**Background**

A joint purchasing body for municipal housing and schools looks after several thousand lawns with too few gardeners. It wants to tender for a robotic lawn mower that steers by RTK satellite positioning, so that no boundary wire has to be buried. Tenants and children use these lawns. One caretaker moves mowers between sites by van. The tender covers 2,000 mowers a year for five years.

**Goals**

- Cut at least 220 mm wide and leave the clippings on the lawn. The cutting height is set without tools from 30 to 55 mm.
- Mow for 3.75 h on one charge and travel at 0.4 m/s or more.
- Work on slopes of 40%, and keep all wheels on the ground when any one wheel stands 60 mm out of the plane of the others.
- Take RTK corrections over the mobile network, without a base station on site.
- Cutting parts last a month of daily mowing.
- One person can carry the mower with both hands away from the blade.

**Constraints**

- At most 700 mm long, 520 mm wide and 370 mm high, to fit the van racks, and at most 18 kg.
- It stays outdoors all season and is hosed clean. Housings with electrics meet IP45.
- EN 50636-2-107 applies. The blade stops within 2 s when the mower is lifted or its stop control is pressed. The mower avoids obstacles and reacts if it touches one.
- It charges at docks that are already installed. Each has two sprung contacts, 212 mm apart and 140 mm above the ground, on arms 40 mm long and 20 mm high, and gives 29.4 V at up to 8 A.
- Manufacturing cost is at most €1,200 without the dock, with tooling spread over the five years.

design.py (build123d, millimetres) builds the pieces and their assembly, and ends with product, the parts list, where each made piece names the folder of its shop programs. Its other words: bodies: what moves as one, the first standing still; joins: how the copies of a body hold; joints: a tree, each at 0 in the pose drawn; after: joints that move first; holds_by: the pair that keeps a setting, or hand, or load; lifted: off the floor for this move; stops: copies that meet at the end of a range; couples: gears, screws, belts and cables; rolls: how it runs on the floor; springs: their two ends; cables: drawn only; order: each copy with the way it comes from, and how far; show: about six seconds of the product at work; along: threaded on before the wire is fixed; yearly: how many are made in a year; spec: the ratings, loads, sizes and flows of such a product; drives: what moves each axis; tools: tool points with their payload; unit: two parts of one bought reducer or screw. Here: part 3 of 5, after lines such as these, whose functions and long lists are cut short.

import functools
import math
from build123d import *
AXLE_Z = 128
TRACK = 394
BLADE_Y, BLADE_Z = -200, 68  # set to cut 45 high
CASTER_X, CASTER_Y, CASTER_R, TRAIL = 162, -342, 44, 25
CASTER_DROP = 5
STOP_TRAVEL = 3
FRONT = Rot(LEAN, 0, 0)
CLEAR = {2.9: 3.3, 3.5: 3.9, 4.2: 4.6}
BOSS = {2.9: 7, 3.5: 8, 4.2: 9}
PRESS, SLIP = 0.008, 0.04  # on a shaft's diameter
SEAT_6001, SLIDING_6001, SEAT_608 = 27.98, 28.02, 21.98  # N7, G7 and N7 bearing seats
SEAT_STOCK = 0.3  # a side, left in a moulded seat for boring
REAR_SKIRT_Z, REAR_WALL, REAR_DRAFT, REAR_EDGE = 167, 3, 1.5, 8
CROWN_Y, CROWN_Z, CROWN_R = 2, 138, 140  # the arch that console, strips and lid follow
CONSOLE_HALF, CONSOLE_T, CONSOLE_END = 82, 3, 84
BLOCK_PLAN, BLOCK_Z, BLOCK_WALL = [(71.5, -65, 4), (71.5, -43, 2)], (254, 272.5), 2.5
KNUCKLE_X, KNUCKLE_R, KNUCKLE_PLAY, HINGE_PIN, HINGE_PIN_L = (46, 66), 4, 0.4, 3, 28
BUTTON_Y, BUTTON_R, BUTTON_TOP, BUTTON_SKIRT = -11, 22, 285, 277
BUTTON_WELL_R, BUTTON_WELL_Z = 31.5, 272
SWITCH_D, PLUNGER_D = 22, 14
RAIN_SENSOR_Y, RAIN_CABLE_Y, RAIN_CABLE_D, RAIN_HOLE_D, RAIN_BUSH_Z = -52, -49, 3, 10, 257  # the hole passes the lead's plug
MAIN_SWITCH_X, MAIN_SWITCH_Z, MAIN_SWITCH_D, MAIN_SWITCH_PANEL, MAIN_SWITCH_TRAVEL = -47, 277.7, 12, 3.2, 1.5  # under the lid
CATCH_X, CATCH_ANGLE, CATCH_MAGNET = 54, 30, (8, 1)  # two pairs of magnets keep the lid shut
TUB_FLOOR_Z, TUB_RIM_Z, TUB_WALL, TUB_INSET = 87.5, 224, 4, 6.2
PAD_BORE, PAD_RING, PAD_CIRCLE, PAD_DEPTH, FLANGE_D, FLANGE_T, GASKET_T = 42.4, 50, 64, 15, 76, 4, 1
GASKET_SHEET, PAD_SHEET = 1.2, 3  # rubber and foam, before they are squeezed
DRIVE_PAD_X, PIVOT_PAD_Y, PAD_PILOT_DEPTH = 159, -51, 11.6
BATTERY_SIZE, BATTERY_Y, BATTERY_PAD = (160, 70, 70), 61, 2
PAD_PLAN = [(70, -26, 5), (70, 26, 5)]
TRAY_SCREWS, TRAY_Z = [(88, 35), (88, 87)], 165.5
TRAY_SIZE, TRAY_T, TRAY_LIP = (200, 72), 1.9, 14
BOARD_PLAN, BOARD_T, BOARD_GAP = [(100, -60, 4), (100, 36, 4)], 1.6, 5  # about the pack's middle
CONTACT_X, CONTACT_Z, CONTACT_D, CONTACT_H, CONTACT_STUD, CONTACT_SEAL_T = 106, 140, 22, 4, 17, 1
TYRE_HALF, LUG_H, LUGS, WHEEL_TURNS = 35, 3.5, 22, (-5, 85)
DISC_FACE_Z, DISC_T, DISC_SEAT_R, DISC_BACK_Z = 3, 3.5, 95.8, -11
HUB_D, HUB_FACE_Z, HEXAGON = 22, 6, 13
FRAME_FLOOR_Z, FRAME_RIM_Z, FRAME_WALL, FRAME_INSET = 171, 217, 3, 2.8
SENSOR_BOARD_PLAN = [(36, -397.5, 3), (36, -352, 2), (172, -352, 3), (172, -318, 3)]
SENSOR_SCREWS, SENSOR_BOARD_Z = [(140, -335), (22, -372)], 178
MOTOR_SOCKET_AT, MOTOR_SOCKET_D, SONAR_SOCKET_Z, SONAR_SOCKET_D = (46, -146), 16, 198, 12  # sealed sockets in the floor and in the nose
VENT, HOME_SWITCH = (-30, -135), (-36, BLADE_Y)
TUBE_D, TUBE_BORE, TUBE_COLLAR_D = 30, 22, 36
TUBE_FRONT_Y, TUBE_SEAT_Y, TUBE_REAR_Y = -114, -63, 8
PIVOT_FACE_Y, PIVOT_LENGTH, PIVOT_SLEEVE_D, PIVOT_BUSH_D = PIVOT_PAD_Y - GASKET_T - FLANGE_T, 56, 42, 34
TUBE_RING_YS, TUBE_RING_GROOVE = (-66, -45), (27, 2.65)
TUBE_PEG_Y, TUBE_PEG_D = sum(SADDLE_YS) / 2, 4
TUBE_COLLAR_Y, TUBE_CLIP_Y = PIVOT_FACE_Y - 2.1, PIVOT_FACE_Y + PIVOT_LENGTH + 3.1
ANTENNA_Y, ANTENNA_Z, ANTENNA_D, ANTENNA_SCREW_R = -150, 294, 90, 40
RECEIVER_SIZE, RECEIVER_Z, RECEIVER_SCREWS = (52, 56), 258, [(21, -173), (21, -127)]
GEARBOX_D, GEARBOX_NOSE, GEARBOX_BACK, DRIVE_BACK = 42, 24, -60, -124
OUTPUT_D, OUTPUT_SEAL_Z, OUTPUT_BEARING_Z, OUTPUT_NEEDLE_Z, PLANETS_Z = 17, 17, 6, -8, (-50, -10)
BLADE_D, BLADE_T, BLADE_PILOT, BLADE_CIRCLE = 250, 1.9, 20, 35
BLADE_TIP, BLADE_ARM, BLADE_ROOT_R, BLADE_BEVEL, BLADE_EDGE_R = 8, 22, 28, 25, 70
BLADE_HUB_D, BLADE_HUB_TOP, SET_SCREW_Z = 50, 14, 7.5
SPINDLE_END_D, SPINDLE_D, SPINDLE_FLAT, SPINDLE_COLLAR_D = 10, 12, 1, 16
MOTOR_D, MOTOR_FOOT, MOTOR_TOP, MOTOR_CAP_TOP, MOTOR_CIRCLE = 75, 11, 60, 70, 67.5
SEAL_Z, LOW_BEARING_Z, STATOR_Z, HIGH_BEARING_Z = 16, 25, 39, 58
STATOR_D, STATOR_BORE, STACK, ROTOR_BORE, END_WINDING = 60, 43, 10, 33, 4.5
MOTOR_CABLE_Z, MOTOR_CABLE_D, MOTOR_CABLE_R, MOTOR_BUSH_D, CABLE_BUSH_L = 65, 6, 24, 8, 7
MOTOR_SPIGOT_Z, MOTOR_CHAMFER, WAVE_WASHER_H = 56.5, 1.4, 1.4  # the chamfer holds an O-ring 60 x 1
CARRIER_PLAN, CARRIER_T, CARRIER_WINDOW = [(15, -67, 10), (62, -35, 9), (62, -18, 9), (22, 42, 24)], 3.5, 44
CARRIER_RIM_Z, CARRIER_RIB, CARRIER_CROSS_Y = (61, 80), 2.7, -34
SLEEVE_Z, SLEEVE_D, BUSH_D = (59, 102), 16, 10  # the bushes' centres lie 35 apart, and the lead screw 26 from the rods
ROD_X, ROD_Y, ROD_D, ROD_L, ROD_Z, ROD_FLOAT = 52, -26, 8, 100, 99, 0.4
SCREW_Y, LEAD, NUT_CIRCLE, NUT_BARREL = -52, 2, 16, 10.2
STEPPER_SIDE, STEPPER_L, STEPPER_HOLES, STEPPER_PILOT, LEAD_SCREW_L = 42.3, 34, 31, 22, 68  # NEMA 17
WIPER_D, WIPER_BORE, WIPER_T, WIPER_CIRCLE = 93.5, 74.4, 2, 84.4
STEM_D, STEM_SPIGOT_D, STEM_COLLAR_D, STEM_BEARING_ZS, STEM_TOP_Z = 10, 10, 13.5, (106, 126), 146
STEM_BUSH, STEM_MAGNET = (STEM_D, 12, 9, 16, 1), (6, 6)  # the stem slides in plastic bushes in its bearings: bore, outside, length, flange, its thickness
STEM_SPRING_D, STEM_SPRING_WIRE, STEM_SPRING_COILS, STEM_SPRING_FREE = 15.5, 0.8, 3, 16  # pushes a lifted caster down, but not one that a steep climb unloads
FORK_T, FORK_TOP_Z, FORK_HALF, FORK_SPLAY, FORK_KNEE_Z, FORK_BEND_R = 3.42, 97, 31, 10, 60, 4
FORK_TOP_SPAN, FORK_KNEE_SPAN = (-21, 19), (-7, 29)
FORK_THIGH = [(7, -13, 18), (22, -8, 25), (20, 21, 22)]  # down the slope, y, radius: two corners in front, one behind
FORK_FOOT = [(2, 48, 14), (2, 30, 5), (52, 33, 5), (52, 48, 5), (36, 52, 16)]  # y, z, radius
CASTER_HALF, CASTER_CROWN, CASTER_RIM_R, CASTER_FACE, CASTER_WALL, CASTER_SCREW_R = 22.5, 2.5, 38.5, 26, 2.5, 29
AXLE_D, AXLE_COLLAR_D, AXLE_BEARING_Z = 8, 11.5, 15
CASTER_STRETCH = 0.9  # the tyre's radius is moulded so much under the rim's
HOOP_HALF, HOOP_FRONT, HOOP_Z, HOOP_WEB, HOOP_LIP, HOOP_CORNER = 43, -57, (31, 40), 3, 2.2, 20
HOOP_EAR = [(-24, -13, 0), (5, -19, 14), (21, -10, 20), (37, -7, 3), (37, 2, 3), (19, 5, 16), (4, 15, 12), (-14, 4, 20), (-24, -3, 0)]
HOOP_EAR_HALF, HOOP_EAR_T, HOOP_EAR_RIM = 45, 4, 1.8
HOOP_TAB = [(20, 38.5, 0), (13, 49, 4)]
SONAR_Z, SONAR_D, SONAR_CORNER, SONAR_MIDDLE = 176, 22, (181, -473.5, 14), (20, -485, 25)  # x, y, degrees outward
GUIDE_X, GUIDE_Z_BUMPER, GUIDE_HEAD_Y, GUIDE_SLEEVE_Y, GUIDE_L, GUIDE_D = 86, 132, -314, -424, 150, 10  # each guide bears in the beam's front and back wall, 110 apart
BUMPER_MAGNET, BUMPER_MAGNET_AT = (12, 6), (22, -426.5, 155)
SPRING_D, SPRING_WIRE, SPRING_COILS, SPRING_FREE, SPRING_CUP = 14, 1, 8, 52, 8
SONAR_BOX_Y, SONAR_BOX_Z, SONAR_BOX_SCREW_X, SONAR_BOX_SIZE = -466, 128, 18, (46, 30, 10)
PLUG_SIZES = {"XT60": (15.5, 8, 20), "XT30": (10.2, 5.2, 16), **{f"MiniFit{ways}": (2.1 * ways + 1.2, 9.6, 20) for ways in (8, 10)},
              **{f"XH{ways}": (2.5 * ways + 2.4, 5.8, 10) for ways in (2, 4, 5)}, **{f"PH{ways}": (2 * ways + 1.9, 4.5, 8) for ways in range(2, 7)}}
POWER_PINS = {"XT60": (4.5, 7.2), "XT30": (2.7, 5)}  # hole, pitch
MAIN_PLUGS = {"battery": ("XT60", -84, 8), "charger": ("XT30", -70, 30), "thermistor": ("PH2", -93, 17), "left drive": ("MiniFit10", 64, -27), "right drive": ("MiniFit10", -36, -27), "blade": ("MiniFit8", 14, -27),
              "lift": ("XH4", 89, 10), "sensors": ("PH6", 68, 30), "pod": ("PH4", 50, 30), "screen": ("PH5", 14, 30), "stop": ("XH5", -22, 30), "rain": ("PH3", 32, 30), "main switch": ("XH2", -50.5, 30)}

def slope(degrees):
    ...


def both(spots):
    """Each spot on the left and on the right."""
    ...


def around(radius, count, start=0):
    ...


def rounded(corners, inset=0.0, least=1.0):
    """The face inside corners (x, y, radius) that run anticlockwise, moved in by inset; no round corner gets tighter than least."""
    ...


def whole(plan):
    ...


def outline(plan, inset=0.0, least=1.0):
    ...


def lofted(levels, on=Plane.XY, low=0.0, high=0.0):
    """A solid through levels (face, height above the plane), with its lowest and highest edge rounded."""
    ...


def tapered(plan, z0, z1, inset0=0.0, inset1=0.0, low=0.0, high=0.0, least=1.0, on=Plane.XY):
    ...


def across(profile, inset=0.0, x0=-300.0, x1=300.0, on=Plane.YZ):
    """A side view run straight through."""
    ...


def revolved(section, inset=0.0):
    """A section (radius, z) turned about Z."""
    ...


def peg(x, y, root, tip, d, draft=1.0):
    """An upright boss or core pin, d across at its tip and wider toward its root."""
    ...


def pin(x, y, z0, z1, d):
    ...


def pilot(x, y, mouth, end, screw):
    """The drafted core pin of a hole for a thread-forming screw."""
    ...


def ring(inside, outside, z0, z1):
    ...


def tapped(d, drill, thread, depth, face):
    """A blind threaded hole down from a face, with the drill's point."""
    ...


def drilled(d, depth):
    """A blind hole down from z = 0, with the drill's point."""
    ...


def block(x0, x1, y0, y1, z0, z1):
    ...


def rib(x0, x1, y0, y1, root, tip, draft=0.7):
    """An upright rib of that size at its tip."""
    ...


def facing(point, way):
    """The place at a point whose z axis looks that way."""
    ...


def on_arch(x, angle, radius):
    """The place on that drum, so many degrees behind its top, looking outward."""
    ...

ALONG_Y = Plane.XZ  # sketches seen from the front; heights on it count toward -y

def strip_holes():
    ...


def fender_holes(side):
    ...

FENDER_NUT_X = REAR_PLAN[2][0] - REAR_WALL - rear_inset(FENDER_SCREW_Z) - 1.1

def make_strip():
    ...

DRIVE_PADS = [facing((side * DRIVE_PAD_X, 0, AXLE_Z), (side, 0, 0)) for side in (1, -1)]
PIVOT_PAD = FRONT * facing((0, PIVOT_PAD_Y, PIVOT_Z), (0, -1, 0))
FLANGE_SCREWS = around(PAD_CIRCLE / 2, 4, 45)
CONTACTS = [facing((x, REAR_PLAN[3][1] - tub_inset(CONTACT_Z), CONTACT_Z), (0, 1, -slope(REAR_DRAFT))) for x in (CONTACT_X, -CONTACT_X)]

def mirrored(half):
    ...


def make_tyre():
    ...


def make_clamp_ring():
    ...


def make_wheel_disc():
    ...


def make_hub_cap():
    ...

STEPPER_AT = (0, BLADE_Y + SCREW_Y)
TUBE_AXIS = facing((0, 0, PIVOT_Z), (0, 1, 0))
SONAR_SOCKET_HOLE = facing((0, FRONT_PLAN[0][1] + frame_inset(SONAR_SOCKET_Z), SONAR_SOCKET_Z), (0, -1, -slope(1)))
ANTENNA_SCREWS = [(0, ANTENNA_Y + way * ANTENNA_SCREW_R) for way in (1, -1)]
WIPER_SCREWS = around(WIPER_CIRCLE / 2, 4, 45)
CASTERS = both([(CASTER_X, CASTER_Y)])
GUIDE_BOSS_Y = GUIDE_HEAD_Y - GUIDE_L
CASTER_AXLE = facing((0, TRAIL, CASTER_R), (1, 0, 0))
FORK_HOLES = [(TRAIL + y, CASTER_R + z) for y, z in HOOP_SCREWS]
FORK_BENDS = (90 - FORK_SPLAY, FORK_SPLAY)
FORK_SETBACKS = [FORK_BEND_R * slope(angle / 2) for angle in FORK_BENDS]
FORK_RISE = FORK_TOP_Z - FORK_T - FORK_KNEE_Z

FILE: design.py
FORK_FLATS = (FORK_HALF - FORK_RISE * slope(FORK_SPLAY) - FORK_SETBACKS[0], FORK_RISE / math.cos(math.radians(FORK_SPLAY)) - sum(FORK_SETBACKS))
FORK_FOOT_Z = FORK_KNEE_Z - FORK_SETBACKS[1]


def fork_panels():
    """The flats of one half: top, thigh and foot, each as corners (distance along the strip, y, radius)."""
    (top, thigh), (front, back), (knee_front, knee_back) = FORK_FLATS, FORK_TOP_SPAN, FORK_KNEE_SPAN
    return [[(0, front, 0), (top, front, 0), (top, back, 0), (0, back, 0)],
            [(0, front, 0), *FORK_THIGH[:2], (thigh, knee_front, 0), (thigh, knee_back, 0), FORK_THIGH[2], (0, back, 0)],
            [(0, knee_front, 0), *((FORK_FOOT_Z - z, y, r) for y, z, r in FORK_FOOT), (0, knee_back, 0)]]


def make_fork():
    with BuildPart() as fork:
        place = Pos(0, 0, FORK_TOP_Z - FORK_T)
        for panel, length, angle, span in zip(fork_panels(), (*FORK_FLATS, 0), (*FORK_BENDS, 0), (FORK_TOP_SPAN, FORK_KNEE_SPAN, None)):
            with BuildSketch(Plane(place)):
                add(rounded(panel))
            extrude(amount=FORK_T)
            if angle:
                centre = place * Pos(length, 0, -FORK_BEND_R)
                with BuildSketch(Plane(centre * Rot(0, 90, 0))):
                    with Locations((-FORK_BEND_R - FORK_T / 2, sum(span) / 2)):
                        Rectangle(FORK_T, span[1] - span[0])
                revolve(axis=Axis(centre.position, (0, 1, 0)), revolution_arc=angle)
                place = centre * Rot(0, angle, 0) * Pos(0, 0, FORK_BEND_R)
        mirror(about=Plane.YZ)
        add([facing((0, y, z), (1, 0, 0)) * pin(0, 0, -40, 40, 3) for y, z in FORK_HOLES], mode=Mode.SUBTRACT)  # M3
        add([CASTER_AXLE * pin(0, 0, -40, 40, 5.3), pin(0, 0, 90, 100, STEM_SPIGOT_D + 0.1)], mode=Mode.SUBTRACT)
    return fork.part


STEM_SEAT_Z, STEM_CLIP_Z = STEM_BEARING_ZS[0] - STEM_BUSH[4], STEM_BEARING_ZS[1] + 8 + STEM_BUSH[4] + CASTER_DROP
STEM_GROOVE_D, STEM_SPRING_FITTED = 9.6, STEM_SEAT_Z - FORK_TOP_Z
STEM_TAP, STEM_DRILL = 16, 19.5  # depths of its M6 hole


def make_stem():
    foot, seat, r = FORK_TOP_Z - FORK_T + 0.5, STEM_SEAT_Z, (STEM_D - SLIP) / 2
    with BuildPart() as stem:
        add(revolved([(0, foot), (STEM_SPIGOT_D / 2 - 0.5, foot), (STEM_SPIGOT_D / 2, foot + 0.5), (STEM_SPIGOT_D / 2, FORK_TOP_Z), (STEM_COLLAR_D / 2, FORK_TOP_Z), (STEM_COLLAR_D / 2, seat),
                      (r, seat), (r, STEM_TOP_Z - 0.8), (r - 0.8, STEM_TOP_Z), (0, STEM_TOP_Z)]))
        add(ring(STEM_GROOVE_D, STEM_D + 2, STEM_CLIP_Z, STEM_CLIP_Z + 1.1), mode=Mode.SUBTRACT)  # DIN 471 10 x 1
        add(Rot(180, 0, 0) * tapped(6, 5, STEM_TAP, STEM_DRILL, -foot), mode=Mode.SUBTRACT)
        add(pin(0, 0, STEM_TOP_Z - STEM_MAGNET[1], STEM_TOP_Z, STEM_MAGNET[0] + 0.1), mode=Mode.SUBTRACT)  # the lift sensor's magnet
    return stem.part


def make_stem_spring():
    with BuildPart() as spring:
        add(ring(STEM_SPRING_D - 2 * STEM_SPRING_WIRE, STEM_SPRING_D, 0, STEM_SPRING_FITTED))
    return spring.part


def make_caster_axle():
    r, collar = (AXLE_D + PRESS) / 2, AXLE_COLLAR_D / 2
    with BuildPart() as axle:
        add(revolved(mirrored([(0, FORK_HALF), (r - 0.4, FORK_HALF), (r, FORK_HALF - 0.4), (r, AXLE_BEARING_Z), (collar, AXLE_BEARING_Z)][::-1])))
        add([Rot(turn, 0, 0) * tapped(5, 4.2, 12, 15, FORK_HALF) for turn in (0, 180)], mode=Mode.SUBTRACT)
    return axle.part


CASTER_SCREWS, CASTER_SEAT_Z = around(CASTER_SCREW_R, 4), CASTER_FACE - 3

def caster_disc_blank():
    """Half of a caster wheel; z = 0 is the wheel's middle. The other half is turned so that its screws meet the pilot holes."""
    inside, flange, seat, pilots = CASTER_FACE - 3.2, CASTER_R - CASTER_CROWN - 0.5, SEAT_608 / 2 - SEAT_STOCK, around(CASTER_SCREW_R, 4, 45)
    with BuildPart() as disc:
        add(revolved([(0, inside), (CASTER_RIM_R - CASTER_WALL - 0.5, inside - 1, 1), (CASTER_RIM_R - CASTER_WALL, 0), (CASTER_RIM_R - 0.2, 0), (CASTER_RIM_R + 0.1, CASTER_HALF), (flange, CASTER_HALF), (flange, CASTER_HALF + 1.2),
                      (CASTER_SCREW_R + 5, CASTER_FACE - 0.4), (17, CASTER_FACE), (15, CASTER_FACE + 1), (0, CASTER_FACE + 1)]))
        add([peg(0, 0, inside + 1, AXLE_BEARING_Z - 1.5, 27.5)] + [peg(x, y, inside + 1, 0, BOSS[3.5] - 0.4) for x, y in CASTER_SCREWS + pilots])
        add([peg(x, y, inside + 1, CASTER_SEAT_Z - 2.5, 10.5) for x, y in CASTER_SCREWS])
        add(revolved([(0, 10), (11.5, 10), (11.5, AXLE_BEARING_Z - 1.5), (seat + 0.04, AXLE_BEARING_Z - 0.3), (seat - 0.04, AXLE_BEARING_Z + 7), (9, AXLE_BEARING_Z + 7), (8.9, inside + 1), (4.6, inside + 1), (4.6, 30), (0, 30)]), mode=Mode.SUBTRACT)
        add([peg(x, y, -1, CASTER_SEAT_Z + 1, CLEAR[3.5] - 0.1, 0.55) for x, y in CASTER_SCREWS] + [peg(x, y, 30, CASTER_SEAT_Z, 7, 2) for x, y in CASTER_SCREWS], mode=Mode.SUBTRACT)
        add([pilot(x, y, 0, inside - 1, 3.5) for x, y in pilots], mode=Mode.SUBTRACT)
    return disc.part


def make_caster_disc():
    with BuildPart() as disc:
        add(caster_disc_blank())
        add(pin(0, 0, AXLE_BEARING_Z - 2, AXLE_BEARING_Z + 7, SEAT_608), mode=Mode.SUBTRACT)
    return disc.part


def make_caster_tyre():
    bore = CASTER_RIM_R - CASTER_STRETCH
    with BuildPart() as tyre:
        with BuildSketch(Plane.XZ):
            with BuildLine():
                ThreePointArc((CASTER_R - CASTER_CROWN, -CASTER_HALF), (CASTER_R, 0), (CASTER_R - CASTER_CROWN, CASTER_HALF))
                Polyline((CASTER_R - CASTER_CROWN, CASTER_HALF), (bore, CASTER_HALF), (bore - 0.3, 0), (bore, -CASTER_HALF), (CASTER_R - CASTER_CROWN, -CASTER_HALF))
            make_face()
        revolve(axis=Axis.Z)
    return tyre.part


HOOP_INSIDE = FORK_HALF + FORK_T
HOOP_EAR_PLANE = Plane((0, TRAIL, CASTER_R), x_dir=(0, 1, 0), z_dir=(1, 0, 0))
HOOP_HOLES = [(TRAIL, CASTER_R, 5.3), *((y, z, 3.4) for y, z in FORK_HOLES)]
HOOP_PLAN = [(HOOP_HALF, HOOP_FRONT, HOOP_CORNER), (HOOP_HALF, 75, 0)]
HOOP_BAR, HOOP_END = HOOP_HALF - HOOP_INSIDE, TRAIL + HOOP_EAR[0][0]


def hoop_channel():
    """The groove round the outside of the bar."""
    low, high, web = HOOP_Z[0] + HOOP_LIP, HOOP_Z[1] - HOOP_LIP, HOOP_BAR - HOOP_WEB
    with BuildPart() as channel:
        add(block(-50, 50, HOOP_FRONT - 5, HOOP_END - 0.2, low - 0.3, high + 0.3))
        add(lofted([(outline(HOOP_PLAN, inset), z) for inset, z in ((0, low - 0.3), (web, low + 0.3), (web, high - 0.3), (0, high + 0.3))]), mode=Mode.SUBTRACT)
    return channel.part


def hoop_ear_pocket():
    floor = HOOP_INSIDE + HOOP_EAR_T
    with BuildPart() as pocket:
        add(lofted([(rounded(HOOP_EAR, HOOP_EAR_RIM + 0.15), floor), (rounded(HOOP_EAR, HOOP_EAR_RIM - 0.05), HOOP_EAR_HALF + 1)], HOOP_EAR_PLANE))
        add(HOOP_EAR_PLANE.location * (revolved([(12.3, floor - 1), (14.4, floor - 1), (14.1, HOOP_EAR_HALF + 2), (12.6, HOOP_EAR_HALF + 2)]) & block(3, 20, -20, 20, 0, 60)), mode=Mode.SUBTRACT)
        add([facing((0, y, z), (1, 0, 0)) * pin(0, 0, HOOP_INSIDE - 1, floor + 1, d) for y, z, d in HOOP_HOLES])
    return pocket.part


def make_hoop():
    inside = lofted([(outline(HOOP_PLAN, HOOP_BAR - abs(z - HOOP_Z[1]) * slope(0.55)), z) for z in (20, HOOP_Z[1], 60)])
    tab_y = HOOP_FRONT + HOOP_BAR - 0.3
    with BuildPart() as tab:
        add(across(whole(HOOP_TAB), 0, 40, 60, ALONG_Y))
        add(rib(-25, 25, tab_y - HOOP_WEB + 0.2, tab_y - 0.2, HOOP_TAB[0][1], HOOP_TAB[1][1] + 1), mode=Mode.INTERSECT)
    with BuildPart() as hoop:
        add(tapered(HOOP_PLAN, *HOOP_Z))
        add([block(-50, 50, HOOP_END + 1, 90, 0, 60), hoop_channel()], mode=Mode.SUBTRACT)
        ear = lofted([(rounded(HOOP_EAR), HOOP_INSIDE - 1), (rounded(HOOP_EAR, 0.15), HOOP_EAR_HALF)], HOOP_EAR_PLANE)
        add([tab.part, ear, mirror(ear, Plane.YZ, mode=Mode.PRIVATE)])
        add([inside, hoop_ear_pocket(), mirror(hoop_ear_pocket(), Plane.YZ, mode=Mode.PRIVATE)], mode=Mode.SUBTRACT)
    return hoop.part


# ================================================================ Body joint; z runs rearward along its axis


def make_pivot_tube():
    r, bore = (TUBE_D - SLIP) / 2, TUBE_BORE / 2
    with BuildPart() as tube:
        add(revolved([(bore + 1, TUBE_FRONT_Y), (r - 1, TUBE_FRONT_Y), (r, TUBE_FRONT_Y + 1), (r, TUBE_SEAT_Y), (TUBE_COLLAR_D / 2, TUBE_SEAT_Y), (TUBE_COLLAR_D / 2, TUBE_COLLAR_Y), (r, TUBE_COLLAR_Y),
                      (r, TUBE_REAR_Y - 1), (r - 1, TUBE_REAR_Y), (bore + 1, TUBE_REAR_Y), (bore, TUBE_REAR_Y - 1), (bore, TUBE_FRONT_Y + 1)]))
        add([ring(TUBE_RING_GROOVE[0], TUBE_D + 1, y - TUBE_RING_GROOVE[1] / 2, y + TUBE_RING_GROOVE[1] / 2) for y in TUBE_RING_YS], mode=Mode.SUBTRACT)
        add(ring(28.6, TUBE_D + 1, TUBE_CLIP_Y, TUBE_CLIP_Y + 1.6), mode=Mode.SUBTRACT)  # DIN 471 30 x 1.5
        add(facing((0, 0, TUBE_PEG_Y), (0, -1, 0)) * pin(0, 0, 0, TUBE_D, TUBE_PEG_D), mode=Mode.SUBTRACT)
    return tube.part


def make_pivot_housing():
    """z = 0 is its front face."""
    bore, sleeve = PIVOT_BUSH_D / 2, PIVOT_SLEEVE_D / 2
    with BuildPart() as housing:
        add(revolved([(bore + 0.5, 0), (FLANGE_D / 2 - 0.5, 0), (FLANGE_D / 2, 0.5), (FLANGE_D / 2, FLANGE_T), (sleeve, FLANGE_T), (sleeve, PIVOT_LENGTH - 1), (sleeve - 1, PIVOT_LENGTH), (bore + 0.5, PIVOT_LENGTH), (bore, PIVOT_LENGTH - 0.5), (bore, 0.5)]))
        add([pin(x, y, 0, FLANGE_T, CLEAR[4.2]) for x, y in FLANGE_SCREWS], mode=Mode.SUBTRACT)
    return housing.part


def make_flange_gasket():
    with BuildPart() as gasket:
        with BuildSketch():
            Circle(FLANGE_D / 2)
            Circle(PAD_BORE / 2, mode=Mode.SUBTRACT)
            with Locations(FLANGE_SCREWS):
                Circle(CLEAR[4.2] / 2, mode=Mode.SUBTRACT)
        extrude(amount=GASKET_SHEET)
    return gasket.part


# ================================================================ Cutter; z = 0 is the blade's underside

BLADE_SCREWS, MOTOR_SCREWS = around(BLADE_CIRCLE / 2, 4, 45), around(MOTOR_CIRCLE / 2, 4, 45)
NUT_SCREWS = [(x, SCREW_Y + y) for x, y in around(NUT_CIRCLE / 2, 4, 45)]
BLADE_TIP_X = math.sqrt((BLADE_D / 2) ** 2 - BLADE_TIP**2)
CARRIER_TOP, HOME_MAGNET = MOTOR_CAP_TOP + CARRIER_T, (HOME_SWITCH[0], HOME_SWITCH[1] - BLADE_Y)


def quarter_turns(corners):
    return [(x * c - y * s, x * s + y * c, *rest) for c, s in ((1, 0), (0, 1), (-1, 0), (0, -1)) for x, y, *rest in corners]


def blade_face():
    arm = [(BLADE_EDGE_R, -BLADE_ARM, 0), (BLADE_TIP_X, -BLADE_TIP, 0), (BLADE_TIP_X, BLADE_TIP, 0), (BLADE_EDGE_R, BLADE_ARM, 0), (BLADE_ARM, BLADE_ARM, BLADE_ROOT_R)]
    with BuildSketch() as star:
        add(rounded(quarter_turns(arm)))
        Circle(BLADE_PILOT / 2 + 0.1, mode=Mode.SUBTRACT)
        with Locations(BLADE_SCREWS):
            Circle(5.5 / 2, mode=Mode.SUBTRACT)
    return star.sketch


def blade_edges():
    """The eight cutting edges, drawn on past their ends, with the steel on their left. The blade runs both ways."""
    a, b = Vector(BLADE_EDGE_R, -BLADE_ARM), Vector(BLADE_TIP_X, -BLADE_TIP)
    a, b = a + (a - b) * 0.33, b + (b - a) * 0.1
    points = quarter_turns([(a.X, a.Y), (b.X, b.Y), (b.X, -b.Y), (a.X, -a.Y)])
    return list(zip(points[::2], points[1::2]))


def make_blade():
    with BuildPart() as blade:
        extrude(blade_face(), amount=BLADE_T)
        for start, end in blade_edges():
            way = Vector(*end) - Vector(*start)
            with BuildSketch(Plane(start, x_dir=(-way.Y, way.X, 0), z_dir=way)):
                Polygon((0, 0), (2 * BLADE_T / slope(BLADE_BEVEL), 2 * BLADE_T), (-1, 2 * BLADE_T), (-1, 0), align=None)
            extrude(amount=way.length, mode=Mode.SUBTRACT)
    return blade.part


def make_blade_hub():
    bore, r = SPINDLE_END_D / 2, BLADE_HUB_D / 2
    with BuildPart() as hub:
        add(revolved([(bore, 0), (BLADE_PILOT / 2 - 0.5, 0), (BLADE_PILOT / 2, 0.5), (BLADE_PILOT / 2, BLADE_T), (r, BLADE_T), (r, BLADE_HUB_TOP - 0.5), (r - 0.5, BLADE_HUB_TOP), (bore + 0.4, BLADE_HUB_TOP), (bore, BLADE_HUB_TOP - 0.4)]))
        add([pin(x, y, 0, BLADE_HUB_TOP, 5) for x, y in BLADE_SCREWS], mode=Mode.SUBTRACT)  # M5
        add(facing((0, 0, SET_SCREW_Z), (1, 0, 0)) * pin(0, 0, -r - 1, r + 1, 5), mode=Mode.SUBTRACT)  # two M5 set screws, opposed for balance
    return hub.part


SEAL_TRACK_D = SPINDLE_D - SLIP  # it passes through the lower bearing untouched


def make_blade_shaft():
    end, r, collar, seat, rotor_z = (SPINDLE_END_D - SLIP) / 2, (SPINDLE_D + PRESS) / 2, SPINDLE_COLLAR_D / 2, (ROTOR_BORE - SLIP) / 2, STATOR_Z - 2
    with BuildPart() as shaft:
        add(revolved([(0, 0.5), (end - 0.5, 0.5), (end, 1), (end, BLADE_HUB_TOP), (r - 0.3, BLADE_HUB_TOP), (SEAL_TRACK_D / 2, BLADE_HUB_TOP + 1), (SEAL_TRACK_D / 2, LOW_BEARING_Z - 1), (r, LOW_BEARING_Z),
                      (r, LOW_BEARING_Z + 8), (collar, LOW_BEARING_Z + 8), (collar, rotor_z - 2), (seat + 1.5, rotor_z - 2), (seat + 1.5, rotor_z),
                      (seat, rotor_z), (seat, rotor_z + STACK + 3.5), (seat - 0.5, rotor_z + STACK + 4), (collar, rotor_z + STACK + 4), (collar, HIGH_BEARING_Z), (r, HIGH_BEARING_Z), (r, HIGH_BEARING_Z + 7.5), (r - 0.5, HIGH_BEARING_Z + 8), (0, HIGH_BEARING_Z + 8)]))
        add([block(side * (SPINDLE_END_D / 2 - SPINDLE_FLAT), side * SPINDLE_END_D, -6, 6, 0, BLADE_HUB_TOP - 2) for side in (1, -1)], mode=Mode.SUBTRACT)
        add(Rot(180, 0, 0) * tapped(4, 3.3, 12, 15, -0.5), mode=Mode.SUBTRACT)
    return shaft.part


def motor_housing_section():
    r, stator, floor = MOTOR_D / 2, (STATOR_D + 0.06) / 2, LOW_BEARING_Z + 8
    skirt = [(BLADE_HUB_D / 2 + 1, BLADE_HUB_TOP + 1), (BLADE_HUB_D / 2 + 1, MOTOR_FOOT)]  # the labyrinth round the hub
    return [(11, SEAL_Z + 7), (11, BLADE_HUB_TOP + 1.8), (11.4, BLADE_HUB_TOP + 1), *skirt, (r - 1.5, MOTOR_FOOT), (r, MOTOR_FOOT + 1.5), (r, MOTOR_TOP), (stator + MOTOR_CHAMFER, MOTOR_TOP), (stator, MOTOR_TOP - MOTOR_CHAMFER), (stator, STATOR_Z), (stator - 1, STATOR_Z),
            (stator - 1, floor), (14.5, floor), (SEAT_6001 / 2, floor - 0.5), (SEAT_6001 / 2, LOW_BEARING_Z), (12, LOW_BEARING_Z), (12, LOW_BEARING_Z - 0.7), (9, LOW_BEARING_Z - 0.7), (9, SEAL_Z + 7)]  # seats of a 12 x 22 x 7 seal and a 6001 bearing


def make_motor_housing():
    with BuildPart() as housing:
        add(revolved(motor_housing_section()))
        add([Pos(x, y, 0) * tapped(4, 3.3, 13.5, 16.5, MOTOR_TOP) for x, y in MOTOR_SCREWS], mode=Mode.SUBTRACT)
    return housing.part


def motor_cap_section():
    """The upper bearing slides in its seat, under a wave washer."""
    r, spigot, seat, floor = MOTOR_D / 2, STATOR_D / 2, SLIDING_6001 / 2, HIGH_BEARING_Z + 8 + WAVE_WASHER_H
    return [(0, floor), (seat, floor), (seat, MOTOR_SPIGOT_Z + 0.5), (seat + 0.5, MOTOR_SPIGOT_Z), (spigot - 0.5, MOTOR_SPIGOT_Z), (spigot, MOTOR_SPIGOT_Z + 0.5), (spigot, MOTOR_TOP), (r, MOTOR_TOP),
            (r, MOTOR_CAP_TOP - 0.5), (r - 0.5, MOTOR_CAP_TOP), (0, MOTOR_CAP_TOP)]


MOTOR_CABLE_EXIT = facing((0, MOTOR_D / 2, MOTOR_CABLE_Z), (0, 1, 0))
MOTOR_CABLE_WAY = [(Pos(0, MOTOR_CABLE_R, MOTOR_SPIGOT_Z) * Rot(180, 0, 0), 10, MOTOR_CABLE_Z - MOTOR_SPIGOT_Z + 0.5), (MOTOR_CABLE_EXIT, MOTOR_CABLE_D + 0.2, MOTOR_D / 2 - MOTOR_CABLE_R), (MOTOR_CABLE_EXIT, MOTOR_BUSH_D, CABLE_BUSH_L - 1)]


def make_motor_cap():
    with BuildPart() as cap:
        add(revolved(motor_cap_section()))
        add([pin(x, y, MOTOR_TOP - 3, MOTOR_CAP_TOP, 4.3) for x, y in MOTOR_SCREWS], mode=Mode.SUBTRACT)
        add([place * drilled(d, depth) for place, d, depth in MOTOR_CABLE_WAY], mode=Mode.SUBTRACT)
    return cap.part


def carrier_blank():
    """A plate with a deep rim and ribs on both sides, so that the cutter doesn't rock at the blade's speed."""
    (hem, rim), sleeves, half = CARRIER_RIM_Z, both([(ROD_X, ROD_Y)]), CARRIER_RIB / 2 - 0.1
    with BuildPart() as carrier:
        for end, face in ((rim, CARRIER_TOP), (hem, MOTOR_CAP_TOP)):
            add(tapered(CARRIER_PLAN, MOTOR_CAP_TOP, end, 0, 0.15))
            add(tapered(CARRIER_PLAN, face, end, CARRIER_RIB, CARRIER_RIB - 0.15), mode=Mode.SUBTRACT)
        add(peg(0, 0, MOTOR_CAP_TOP, rim, CARRIER_WINDOW + 2 * CARRIER_RIB))
        add([Rot(0, 0, math.degrees(math.atan2(y, x))) * rib(start, math.hypot(x, y), -half, half, MOTOR_CAP_TOP + 1, end) for x, y in sleeves for start, end in ((CARRIER_WINDOW / 2, rim), (MOTOR_D / 2 + 1, hem))])
        add([rib(-ROD_X, ROD_X, CARRIER_CROSS_Y - half, CARRIER_CROSS_Y + half, MOTOR_CAP_TOP + 1, rim), rib(-ROD_X, ROD_X, -MOTOR_D / 2 - 1 - 2 * half, -MOTOR_D / 2 - 1, MOTOR_CAP_TOP + 1, hem)])
        add([peg(x, y, MOTOR_CAP_TOP, end, SLEEVE_D - 0.5, 0.7) for x, y in sleeves for end in SLEEVE_Z])
        add(peg(*HOME_MAGNET, CARRIER_TOP - 1, rim + 1, 10))
        add([peg(x, y, end, MOTOR_CAP_TOP + 10, BUSH_D - 1.2) for x, y in sleeves for end in SLEEVE_Z] + [pin(*HOME_MAGNET, rim - 2, rim + 1, 6.1), pin(*HOME_MAGNET, CARRIER_TOP, rim, 4.5)], mode=Mode.SUBTRACT)
        add([peg(0, 0, rim + 1, MOTOR_CAP_TOP, CARRIER_WINDOW), rib(-6, 6, MOTOR_D / 2, MOTOR_D, hem - 1, MOTOR_CAP_TOP, 3)], mode=Mode.SUBTRACT)  # cools the motor; passes its cable
        through = [(0, SCREW_Y, NUT_BARREL + 0.2), *((x, y, 3.3) for x, y in NUT_SCREWS), *((x, y, 4.3) for x, y in MOTOR_SCREWS)]
        add([peg(x, y, CARRIER_TOP, MOTOR_CAP_TOP, d) for x, y, d in through], mode=Mode.SUBTRACT)
    return carrier.part


def make_carrier():
    with BuildPart() as carrier:
        add(carrier_blank())
        add([pin(x, y, *SLEEVE_Z, BUSH_D) for x, y in both([(ROD_X, ROD_Y)])], mode=Mode.SUBTRACT)
    return carrier.part


def make_wiper():
    with BuildPart() as wiper:
        with BuildSketch():
            Circle(WIPER_D / 2)
            Circle(WIPER_BORE / 2, mode=Mode.SUBTRACT)
            with Locations(WIPER_SCREWS):
                Circle(1.5, mode=Mode.SUBTRACT)
        extrude(amount=WIPER_T)
    return wiper.part


SPRING_FITTED = GUIDE_SLEEVE_Y - GUIDE_BOSS_Y


def make_bumper_spring():
    with BuildPart() as spring:
        add(ring(SPRING_D - 2 * SPRING_WIRE, SPRING_D, 0, SPRING_FITTED))
    return spring.part


# ================================================================ Battery tray, contacts and boards

TRAY_HOLES = both([(x, y - BATTERY_Y) for x, y in TRAY_SCREWS])
TRAY_LIP_Y, TRAY_LIP_HALF, TRAY_BEND_R = -BATTERY_SIZE[1] / 2 - 2, 70, 2
BOARD_Z = TRAY_Z + TRAY_T + BOARD_GAP


def make_battery_tray():
    """Holds the pack down and carries the main board; z = 0 is its underside, over the pack's middle."""
    (length, width), bend_y = TRAY_SIZE, TRAY_LIP_Y + TRAY_BEND_R
    with BuildPart() as tray:
        with BuildSketch():
            add(outline([(length / 2, bend_y, 4), (length / 2, width / 2, 4)]))
            with Locations(TRAY_HOLES):
                Circle(CLEAR[3.5] / 2, mode=Mode.SUBTRACT)
        extrude(amount=TRAY_T)
        with BuildSketch(Plane.YZ):
            add(rounded([(bend_y, TRAY_T), (TRAY_LIP_Y - TRAY_T, TRAY_T, TRAY_BEND_R + TRAY_T - 0.01), (TRAY_LIP_Y - TRAY_T, -TRAY_LIP), (TRAY_LIP_Y, -TRAY_LIP), (TRAY_LIP_Y, 0, TRAY_BEND_R - 0.01), (bend_y, 0)]))
        extrude(amount=TRAY_LIP_HALF, both=True)
    return tray.part


def make_battery_pad():
    with BuildPart() as pad:
        extrude(outline(PAD_PLAN), amount=PAD_SHEET)
    return pad.part


def contact_section():
    return [(0, -CONTACT_STUD), (2.4, -CONTACT_STUD), (3, 0.6 - CONTACT_STUD), (3, -3), (2.3, -2.3), (2.3, 0), (CONTACT_D / 2, 0), (CONTACT_D / 2, CONTACT_H, 2.5), (0, CONTACT_H)]  # M6 stud with its relief


def make_charging_contact():
    with BuildPart() as contact:
        add(revolved(contact_section()))
    return contact.part


def make_main_board():
    with BuildPart() as board:
        with BuildSketch():
            add(outline(BOARD_PLAN))
            with Locations(TRAY_HOLES):
                Circle(CLEAR[3.5] / 2, mode=Mode.SUBTRACT)
            for kind, x, y in (MAIN_PLUGS["battery"], MAIN_PLUGS["charger"]):
                hole, pitch = POWER_PINS[kind]
                with Locations([(x + side * pitch / 2, y) for side in (1, -1)]):
                    Circle(hole / 2, mode=Mode.SUBTRACT)
        extrude(amount=BOARD_T)
    return board.part


def make_sensor_board():
    with BuildPart() as board:
        with BuildSketch():
            add(outline(SENSOR_BOARD_PLAN))
            with Locations(both(SENSOR_SCREWS)):
                Circle(CLEAR[2.9] / 2, mode=Mode.SUBTRACT)
        extrude(amount=BOARD_T)
    return board.part


# ================================================================ Standard parts

PAN_HEADS = {2.9: (5.5, 2.4), 3.5: (6.6, 2.9), 4.2: (8, 3.5)}
BUTTON_HEADS = {3: (5.7, 1.65, 2), 4: (7.6, 2.2, 2.5), 5: (9.5, 2.75, 3), 6: (10.5, 3.3, 4)}
THIN_NUTS = {"M6": (6, 10, 3), "gland": (12, 17, 4.5), "main switch": (MAIN_SWITCH_D, 14, 3), "stop switch": (SWITCH_D, 25, 3), "motor socket": (MOTOR_SOCKET_D, 20, 3), "sonar socket": (SONAR_SOCKET_D, 15, 3)}  # thread, across flats, height
LOCK_NUT = (6, 10, 5.2, 7)  # thread, across flats, hexagon's height, height
CAP_NUTS = {3: (5.5, 2.4, 6, 3.6), 4: (7, 3.2, 8, 4.8)}  # across flats, hexagon's height, height, depth of thread
BEARINGS = {"608": (8, 12.5, 22, 7), "6001": (12, 17.1, 28, 8), "6003": (17, 22.8, 35, 10)}
CIRCLIPS = {10: (STEM_GROOVE_D, 1, 1.8, 3.3), 30: (28.6, 1.5, 3.5, 5)}


def hexagon(across_flats, z0, z1):
    with BuildPart() as prism:
        with BuildSketch(Plane.XY.offset(z0)):
            RegularPolygon(across_flats / 2, 6, major_radius=False)
        extrude(amount=z1 - z0)
    return prism.part


def shank(d, length):
    return [(0, -length), (0.39 * d, -length), (d / 2, 0.11 * d - length), (d / 2, 0)]


def tapping_screw(d, length):
    head, high = PAN_HEADS[d]
    with BuildPart() as screw:
        add(revolved([(0, -length), (0.1 * d, -length), (d / 2, 0.8 * d - length), (d / 2, 0), (head / 2, 0), (head / 2, 0.6 * high), (0.34 * head, high), (0, high)]))
        add([Rot(0, 0, turn) * block(-0.28 * head, 0.28 * head, -0.4, 0.4, 0.45 * high, high) for turn in (0, 90)], mode=Mode.SUBTRACT)
    return screw.part


def button_screw(d, length):
    head, high, key = BUTTON_HEADS[d]
    with BuildPart() as screw:
        add(revolved([*shank(d, length), (head / 2, 0), (head / 2, 0.75 * high, 0.8 * high), (0.2 * head, high), (0, high)]))
        add(hexagon(key, 0.35 * high, high), mode=Mode.SUBTRACT)
    return screw.part


def countersunk_screw(d, length):
    with BuildPart() as screw:
        add(revolved([*shank(d, length)[:3], (d / 2, -0.62 * d), (1.12 * d, 0), (0, 0)]))
        add(hexagon(BUTTON_HEADS[d][2], -0.37 * d, 0), mode=Mode.SUBTRACT)
    return screw.part


def hexagon_bolt(length):
    with BuildPart() as bolt:
        add([revolved([*shank(6, length), (0, 0)]), hexagon(10, 0, 4)])
    return bolt.part


def set_screw(length):
    with BuildPart() as screw:
        add(revolved([*shank(5, length), (0, 0)]))
        add(hexagon(2.5, -2.3, 0), mode=Mode.SUBTRACT)
    return screw.part


def shoulder_screw():
    with BuildPart() as screw:
        add([pin(0, 0, 0, 7, 16), pin(0, 0, 0, -GUIDE_L, GUIDE_D - 0.03), revolved([*shank(8, GUIDE_L + 13), (0, 0)])])
        add(hexagon(5, 2.8, 7), mode=Mode.SUBTRACT)
    return screw.part


def nut(d, across_flats, high, collar=0):
    with BuildPart() as part:
        add(hexagon(across_flats, 0, high))
        if collar:
            add(revolved([(0, high), (0.47 * across_flats, high), (0.47 * across_flats, collar, 0.09 * across_flats), (0, collar)]))
        add(pin(0, 0, 0, max(high, collar), d), mode=Mode.SUBTRACT)
    return part.part


def cap_nut(d):
    across_flats, hexagon_high, high, deep = CAP_NUTS[d]
    with BuildPart() as part:
        add([hexagon(across_flats, 0, hexagon_high), revolved([(0, 0), (0.47 * across_flats, 0), (0.47 * across_flats, high, 0.4 * across_flats), (0, high)])])
        add(pin(0, 0, 0, deep, d), mode=Mode.SUBTRACT)
    return part.part


def dowel(d, length):
    return revolved([(0, 0), (0.4 * d, 0), (d / 2, 0.1 * d), (d / 2, length - 0.1 * d), (0.4 * d, length), (0, length)])


def bearing_rings(name):
    bore, split, outside, width = BEARINGS[name]
    section = lambda seat, race, edge: [(seat + edge, 0), (race, 0), (race, width), (seat + edge, width), (seat, width - 0.3), (seat, 0.3)]
    return revolved(section(bore / 2, split / 2, 0.3)), revolved(section(outside / 2, split / 2 + 0.1, -0.3)[::-1])


def circlip(d):
    groove, thick, back, lug = CIRCLIPS[d]
    with BuildPart() as clip:
        with BuildSketch():
            with Locations((0, 0.2 * back)):
                Circle(groove / 2 + 0.8 * back)
            Rectangle(3 * lug, groove / 2 + lug, align=(Align.CENTER, Align.MAX))
            Circle(groove / 2 + lug, mode=Mode.INTERSECT)
            Circle(groove / 2, mode=Mode.SUBTRACT)
            Rectangle(lug, groove, align=(Align.CENTER, Align.MAX), mode=Mode.SUBTRACT)
            with Locations(both([(lug, -math.sqrt((groove / 2 + lug / 2) ** 2 - lug**2))])):
                Circle(0.22 * lug, mode=Mode.SUBTRACT)
        extrude(amount=thick)
    return clip.part


def flanged_bush(bore, outside, length, flange, thick):
    """z = 0 is the underside of its flange."""
    return revolved([(bore / 2 + 0.02, thick - length), (outside / 2 - 0.3, thick - length), (outside / 2, thick - length + 0.8), (outside / 2, 0), (flange / 2, 0), (flange / 2, thick), (bore / 2 + 0.02, thick)])


def lip_seal(d, outside, width):  # drawn as fitted, with the lip stretched to the shaft's size
    r, out = d / 2, outside / 2
    return revolved([(r + 1.5, 0), (out - 0.3, 0), (out, 0.7), (out, width), (out - 1.3, width), (out - 1.3, 2), (r + 2, 2), (r + 2.3, width - 0.4), (r + 1.5, width - 0.4), (r, width - 2), (r + 1.4, 2), (r, 0.7), (r, 0.3)])


def o_ring(bore, cord):
    return Solid.make_torus((bore + cord) / 2, cord / 2)


def wave_washer():
    """For a 6001 bearing, at its working height."""
    wave = (WAVE_WASHER_H - 0.3) / 2
    rim = lambda d: Edge.make_spline([(x, y, wave + wave * math.cos(k * math.pi / 6)) for k, (x, y) in enumerate(around(d / 2, 36))], periodic=True)
    with BuildPart() as washer:
        extrude(Face.make_surface_from_curves(rim(23), rim(27.6)), amount=0.3, dir=(0, 0, 1))
    return washer.part


def cable_bush(cable_d, hole_d):
    """Its ribs stand over the hole's size; it goes in toward -z."""
    r = hole_d / 2
    ribs = [corner for z in (1.5, 3.5) for corner in ((r - 0.05, z), (r + 0.25, z + 0.8), (r + 0.25, z + 1.2), (r - 0.05, z + 1.5))]
    return revolved([(cable_d / 2, 0), (r - 0.5, 0), *ribs, (r - 0.05, CABLE_BUSH_L), (cable_d / 2, CABLE_BUSH_L)])


def vent_plug():
    """M12 x 1.5; z = 0 is the face that seals."""
    with BuildPart() as vent:
        add([hexagon(16, 0, 5.5), pin(0, 0, 0, -10, 12)])
        add(pin(0, 0, -10, 3, 7), mode=Mode.SUBTRACT)
    return vent.part


SOCKET_BARREL, SOCKET_BACK, PLUG_RING = 10, 15, (4, 16)  # from the wall's outer face


def panel_socket(d):
    """It is put in from inside, so that its lead stays whole; z = 0 is the wall's outer face."""
    with BuildPart() as socket:
        add([pin(0, 0, -SOCKET_BACK, SOCKET_BARREL, d), hexagon(d + 4, -FRAME_WALL - 3, -FRAME_WALL)])
        add(pin(0, 0, 2, SOCKET_BARREL, d - 4), mode=Mode.SUBTRACT)
    return socket.part


def angled_plug(d):
    """Where it sits on its socket; its lead leaves toward +y."""
    with BuildPart() as plug:
        add([pin(0, 0, *PLUG_RING, d + 3), pin(0, 0, PLUG_RING[1], PLUG_RING[1] + d, d), facing((0, 0, PLUG_RING[1] + d / 2), (0, 1, 0)) * pin(0, 0, 0, 1.5 * d, d - 4)])
        add(pin(0, 0, 0, SOCKET_BARREL, d), mode=Mode.SUBTRACT)
        add(pin(0, 0, 2.2, SOCKET_BARREL, d - 4.2))
    return plug.part


def ring_terminal():
    with BuildPart() as terminal:
        add([ring(6.4, 11, 0, 0.8), block(-2.5, 2.5, 4, 11, 0, 0.8), facing((0, 0, 2.6), (0, 1, 0)) * pin(0, 0, 10, 21, 5)])
    return terminal.part


def connector(kind):
    """A keyed plug in its socket; z = 0 is the board."""
    length, width, high = PLUG_SIZES[kind]
    with BuildPart() as pair:
        add([block(-length / 2, length / 2, -width / 2, width / 2, 0, 0.6 * high), block(0.6 - length / 2, length / 2 - 0.6, 0.6 - width / 2, width / 2 - 0.6, 0, high)])
        add(block(-1.7, 1.7, 0, width / 2 + 0.8, 0.4 * high, 0.9 * high))
    return pair.part


# ================================================================ Bought units

OUTPUT_SEAT_Z = TRACK / 2 + DISC_BACK_Z - DRIVE_PAD_X - GASKET_T
OUTPUT_END_Z = OUTPUT_SEAT_Z + HUB_FACE_Z - DISC_BACK_Z - 0.4


def gearbox_housing():
    r = GEARBOX_D / 2
    bore = [(15, GEARBOX_NOSE), (15, OUTPUT_BEARING_Z + 10), (17.5, OUTPUT_BEARING_Z + 10), (17.5, OUTPUT_BEARING_Z), (15, OUTPUT_BEARING_Z), (15, OUTPUT_NEEDLE_Z + 12), (11.5, OUTPUT_NEEDLE_Z + 12), (11.5, OUTPUT_NEEDLE_Z),
            (17.5, OUTPUT_NEEDLE_Z), (17.5, GEARBOX_BACK + 6), (6, GEARBOX_BACK + 6), (6, GEARBOX_BACK)]
    with BuildPart() as housing:
        add(revolved([(r, GEARBOX_BACK), (r, 0), (FLANGE_D / 2, 0), (FLANGE_D / 2, FLANGE_T), (r, FLANGE_T, 2), (r, GEARBOX_NOSE - 1), (r - 1, GEARBOX_NOSE), *bore]))
        add([pin(x, y, 0, FLANGE_T, CLEAR[4.2]) for x, y in FLANGE_SCREWS], mode=Mode.SUBTRACT)
    return housing.part


def gearbox_output():
    """The three planet stages and the shaft with its hexagon."""
    stage = (PLANETS_Z[1] - PLANETS_Z[0]) / 3
    with BuildPart() as output:
        for k in range(3):
            z = PLANETS_Z[0] + k * stage
            add([pin(x, y, z, z + stage - 3, 12) for x, y in around(10.5, 3, 60 * k)] + [pin(0, 0, z + stage - 4, z + stage, 32)])
        add([pin(0, 0, PLANETS_Z[1], OUTPUT_SEAT_Z, OUTPUT_D), hexagon(HEXAGON, OUTPUT_SEAT_Z, OUTPUT_END_Z)])
        add(pin(0, 0, OUTPUT_END_Z - 16, OUTPUT_END_Z, 6), mode=Mode.SUBTRACT)
    return output.part


def drive_stator():
    r = GEARBOX_D / 2
    return revolved([(0, DRIVE_BACK), (r - 1.5, DRIVE_BACK), (r, DRIVE_BACK + 1.5), (r, GEARBOX_BACK), (2.53, GEARBOX_BACK), (2.53, GEARBOX_BACK - 8), (11, GEARBOX_BACK - 8), (11, DRIVE_BACK + 14), (2.53, DRIVE_BACK + 14), (2.53, DRIVE_BACK + 6), (0, DRIVE_BACK + 6)])


def drive_rotor():
    """With the first stage's sun on its shaft."""
    with BuildPart() as rotor:
        add([pin(0, 0, DRIVE_BACK + 6.1, PLANETS_Z[0], 5), pin(0, 0, DRIVE_BACK + 14.1, GEARBOX_BACK - 8.1, 21), pin(0, 0, PLANETS_Z[0], PLANETS_Z[0] + 8, 8.6)])
    return rotor.part


def blade_stator():
    with BuildPart() as stack:
        add(ring(STATOR_BORE, STATOR_D, 0, STACK))
        with Locations((0, 0, STACK / 2)):
            with PolarLocations(STATOR_BORE / 2, 18):
                Box(2.4, 1.2, STACK, mode=Mode.SUBTRACT)
    return stack.part


def blade_windings():
    with BuildPart() as windings:
        add([ring(STATOR_BORE + 2.6, STATOR_D - 3.6, z, z + END_WINDING) for z in (-END_WINDING, STACK)])
        with Locations((0, 0, -END_WINDING), (0, 0, STACK + END_WINDING)):
            with PolarLocations(STATOR_D / 2 - 4.5, 18):
                Box(8, 0.9, 1.5 * END_WINDING, mode=Mode.SUBTRACT)
    return windings.part

def blade_hall_board():
    with BuildPart() as board:
        add(ring(STATOR_BORE + 0.8, STATOR_D - 5, STACK + END_WINDING, STACK + END_WINDING + 1.2) & block(-40, 40, 0, 40, 0, 40))
        add([Rot(0, 0, 12 * k) * block(-1.4, 1.4, STATOR_BORE / 2 + 0.15, STATOR_BORE / 2 + 1.15, STACK + 0.2, STACK + END_WINDING + 0.8) for k in (-1, 0, 1)])
    return board.part


def blade_rotor():
    with BuildPart() as rotor:
        add(ring(ROTOR_BORE, STATOR_BORE - 1.2, -2, STACK + 2))
        with Locations((0, 0, STACK / 2)):
            with PolarLocations(STATOR_BORE / 2 - 0.6, 20):
                Box(4.8, 0.5, STACK + 4, mode=Mode.SUBTRACT)
    return rotor.part


STEPPER_TAPS = [(x * STEPPER_HOLES / 2, y * STEPPER_HOLES / 2) for x in (1, -1) for y in (1, -1)]


def stepper_case():
    """z = 0 is its face; the screw points down."""
    with BuildPart() as case:
        Box(STEPPER_SIDE, STEPPER_SIDE, STEPPER_L, align=(Align.CENTER, Align.CENTER, Align.MIN))
        chamfer(case.edges().filter_by(Axis.Z), 4.5)
        add([pin(0, 0, -2, 0, STEPPER_PILOT), block(-8, 8, 0, STEPPER_SIDE / 2 + 5, STEPPER_L - 9, STEPPER_L - 2)])
        add([pin(0, 0, -2, 26, 8.1)] + [pin(x, y, 0, 4.5, 3) for x, y in STEPPER_TAPS], mode=Mode.SUBTRACT)
    return case.part


def stepper_screw():
    return revolved([(0, -LEAD_SCREW_L), (3.2, -LEAD_SCREW_L), (4, 0.8 - LEAD_SCREW_L), (4, 25.9), (0, 25.9)])


def stepper_nut():
    """z = 0 is the underside of its flange."""
    with BuildPart() as part:
        add([ring(8.1, NUT_BARREL, -10, 5), ring(8.1, STEPPER_PILOT, 0, 3.5)])
        add([pin(x, y - SCREW_Y, 0, 3.5, 3) for x, y in NUT_SCREWS], mode=Mode.SUBTRACT)
    return part.part


def potted(length, width, high, radius=1.5):
    with BuildPart() as case:
        Box(length, width, high, align=(Align.CENTER, Align.CENTER, Align.MIN))
        fillet(case.edges().filter_by(Axis.Z), radius)
    return case.part


def battery():
    with BuildPart() as pack:
        Box(*BATTERY_SIZE, align=(Align.CENTER, Align.CENTER, Align.MIN))
        fillet(pack.edges().filter_by(Axis.X), 2)
    return pack.part


def stop_switch():
    """z = 0 is the panel's face."""
    with BuildPart() as case:
        add([pin(0, 0, 0, 1.5, SWITCH_D + 3), pin(0, 0, -14, 0, SWITCH_D), pin(0, 0, -30, -14, SWITCH_D - 3)])
        add(pin(0, 0, -8 - STOP_TRAVEL, 2, PLUNGER_D + 0.1), mode=Mode.SUBTRACT)
    return case.part


def stop_plunger():
    return pin(0, 0, -8, BUTTON_TOP - 2.5 - BUTTON_WELL_Z, PLUNGER_D)


def main_switch():
    """z = 0 is the panel's face."""
    r = MAIN_SWITCH_D / 2
    with BuildPart() as case:
        add(revolved([(0, -18), (r - 1, -18), (r - 1, -12), (r, -12), (r, 0), (r + 1, 0), (r + 1, 0.7), (r + 0.2, 1.5), (0, 1.5)]))
        add([block(x - 0.25, x + 0.25, -1.1, 1.1, -23, -17) for x in (2.5, -2.5)])
        add(pin(0, 0, -1 - MAIN_SWITCH_TRAVEL, 2, 9.2), mode=Mode.SUBTRACT)
    return case.part


def main_button():
    return revolved([(0, -1), (4.5, -1), (4.5, 1.8, 0.25), (0, 1.8)])


def transducer_bezel():
    r = SONAR_D / 2
    return revolved([(8, -12), (r - 1, -12), (r + 0.45, -9), (r + 0.45, 0), (r + 1, 0), (r + 0.6, 1), (r - 0.7, 1), (r - 1.2, 0.3), (8.6, 0.3), (8, 1)])


def transducer():
    return revolved([(0, -14), (8, -14), (8, 0.4), (7.4, 1), (0, 1)])


def sonar_module():
    with BuildPart() as module:
        add(potted(*SONAR_BOX_SIZE, 4))
        add([pin(x, 0, 0, SONAR_BOX_SIZE[2], CLEAR[2.9]) for x in (SONAR_BOX_SCREW_X, -SONAR_BOX_SCREW_X)], mode=Mode.SUBTRACT)
    return module.part


def antenna():
    with BuildPart() as unit:
        add(revolved([(0, 0), (ANTENNA_D / 2, 0), (ANTENNA_D / 2, 2), (ANTENNA_SCREW_R - 5, 2), (ANTENNA_SCREW_R - 7, 22, 8), (0, 24)]))
        add([pin(x, y - ANTENNA_Y, 0, 2, CLEAR[3.5]) for x, y in ANTENNA_SCREWS], mode=Mode.SUBTRACT)
    return unit.part


def receiver():
    with BuildPart() as module:
        add([potted(*RECEIVER_SIZE, BOARD_T, 3), block(-15, 15, -22, -2, 0, 5), block(-15, 15, 2, 26, 0, 6)])
        add([pin(x, y - ANTENNA_Y, 0, BOARD_T, CLEAR[2.9]) for x, y in both(RECEIVER_SCREWS)], mode=Mode.SUBTRACT)
    return module.part


# ================================================================ Places; left comes before right

DOWN = Rot(180, 0, 0)
AXLES = [facing((side * TRACK / 2, 0, AXLE_Z), (side, 0, 0)) for side in (1, -1)]
WHEELS = [axle * Rot(0, 0, turn) for axle, turn in zip(AXLES, WHEEL_TURNS)]
DRIVES = [pad * Pos(0, 0, GASKET_T) for pad in DRIVE_PADS]
FLANGES = [*DRIVE_PADS, PIVOT_PAD]
PIVOT = FRONT * TUBE_AXIS
CUTTER = FRONT * Pos(0, BLADE_Y, BLADE_Z)
STEPPER = FRONT * Pos(*STEPPER_AT, FRAME_FLOOR_Z + FRAME_WALL)
SWIVELS = [Pos(x, y, 0) for x, y in CASTERS]
CASTER_SIDES = [swivel * CASTER_AXLE * turn for swivel in SWIVELS for turn in (Rot(0, 0, 0), Rot(0, 0, 45) * DOWN)]
HOOP_FACE = HOOP_INSIDE + HOOP_EAR_T
SWITCH = Pos(0, BUTTON_Y, BUTTON_WELL_Z)
MAIN_BOARD, SENSOR_BOARD = Pos(0, BATTERY_Y, BOARD_Z), FRONT * Pos(0, 0, SENSOR_BOARD_Z)
BATTERY_Z = TUB_FLOOR_Z + TUB_WALL + BATTERY_PAD
TERMINALS = [place * Pos(0, 0, -TUB_WALL - THIN_NUTS["M6"][2]) * DOWN for place in CONTACTS]
SONAR_BOX = facing((0, SONAR_BOX_Y, SONAR_BOX_Z), (0, 1, 0))
MOTOR_SOCKET, SONAR_SOCKET = FRONT * Pos(*MOTOR_SOCKET_AT, FRAME_FLOOR_Z) * Rot(0, 0, 220) * DOWN, FRONT * SONAR_SOCKET_HOLE * Rot(0, 0, 180)
RAIN_SENSOR = Pos(0, RAIN_SENSOR_Y, BLOCK_Z[1] - BLOCK_WALL) * DOWN
MAIN_SWITCH = Pos(MAIN_SWITCH_X, CROWN_Y, MAIN_SWITCH_Z)
CATCHES = [on_arch(x, CATCH_ANGLE, CROWN_R - 0.03) for x in (CATCH_X, -CATCH_X)]
STRIP_NUTS = [place * Pos(0, 0, -CONSOLE_T - REAR_WALL - 0.05) * DOWN for place in strip_holes()]
FENDER_NUTS = [place * Pos(0, 0, FENDER_NUT_X - 0.2) * DOWN for side in (1, -1) for place in fender_holes(side)]


def plug_places(board, plugs, kind):
    return [board * Pos(x, y, BOARD_T) for each, x, y in plugs.values() if each == kind]


def in_frame(spots, z, turn=Rot(0, 0, 0)):
    return [FRONT * Pos(x, y, z) * turn for x, y in spots]


def on_cutter(spots, z, turn=Rot(0, 0, 0)):
    return [CUTTER * Pos(x, y, z) * turn for x, y in spots]


if __name__ == "__main__":
    strip, tyre, wheel_disc, clamp_ring, hub_cap, flange_gasket = make_strip(), make_tyre(), make_wheel_disc(), make_clamp_ring(), make_hub_cap(), make_flange_gasket()
    fork, stem, hoop, caster_axle, caster_disc, caster_tyre = make_fork(), make_stem(), make_hoop(), make_caster_axle(), make_caster_disc(), make_caster_tyre()
    battery_pad, charging_contact, bumper_spring, stem_spring = make_battery_pad(), make_charging_contact(), make_bumper_spring(), make_stem_spring()
    tapping = {size: tapping_screw(*size) for size in [(2.9, 9.5), (2.9, 19), (3.5, 13), (3.5, 16), (3.5, 19), (3.5, 32), (4.2, 16)]}
    button = {size: button_screw(*size) for size in [(3, 6), (3, 8), (4, 12), (4, 25), (5, 12), (5, 16), (6, 16)]}
    nuts, lock_nut, cap_nuts, plugs = {name: nut(*size) for name, size in THIN_NUTS.items()}, nut(*LOCK_NUT), {d: cap_nut(d) for d in CAP_NUTS}, {kind: connector(kind) for kind in PLUG_SIZES}
    (inner_608, outer_608), (inner_6001, outer_6001), (inner_6003, outer_6003) = (bearing_rings(name) for name in BEARINGS)
    housing, output, stator, rotor, output_seal, needles = gearbox_housing(), gearbox_output(), drive_stator(), drive_rotor(), lip_seal(OUTPUT_D, 30, 7), ring(OUTPUT_D + 0.04, 23, 0, 12)
    small_bush, pivot_bush, stem_bush = flanged_bush(ROD_D, BUSH_D, 10, 15, 1), flanged_bush(TUBE_D, PIVOT_BUSH_D, 26, 42, 2), flanged_bush(*STEM_BUSH)
    lift_magnet, bumper_magnet, rod, hinge_pin = pin(0, 0, 0, *STEM_MAGNET[::-1]), pin(0, 0, 0, *BUMPER_MAGNET[::-1]), dowel(ROD_D, ROD_L), dowel(HINGE_PIN, HINGE_PIN_L)
    strip_screw, fender_screw, wheel_bolt, guide_screw, stem_clip, terminal = countersunk_screw(3, 14), countersunk_screw(4, 14), hexagon_bolt(16), shoulder_screw(), circlip(STEM_D), ring_terminal()
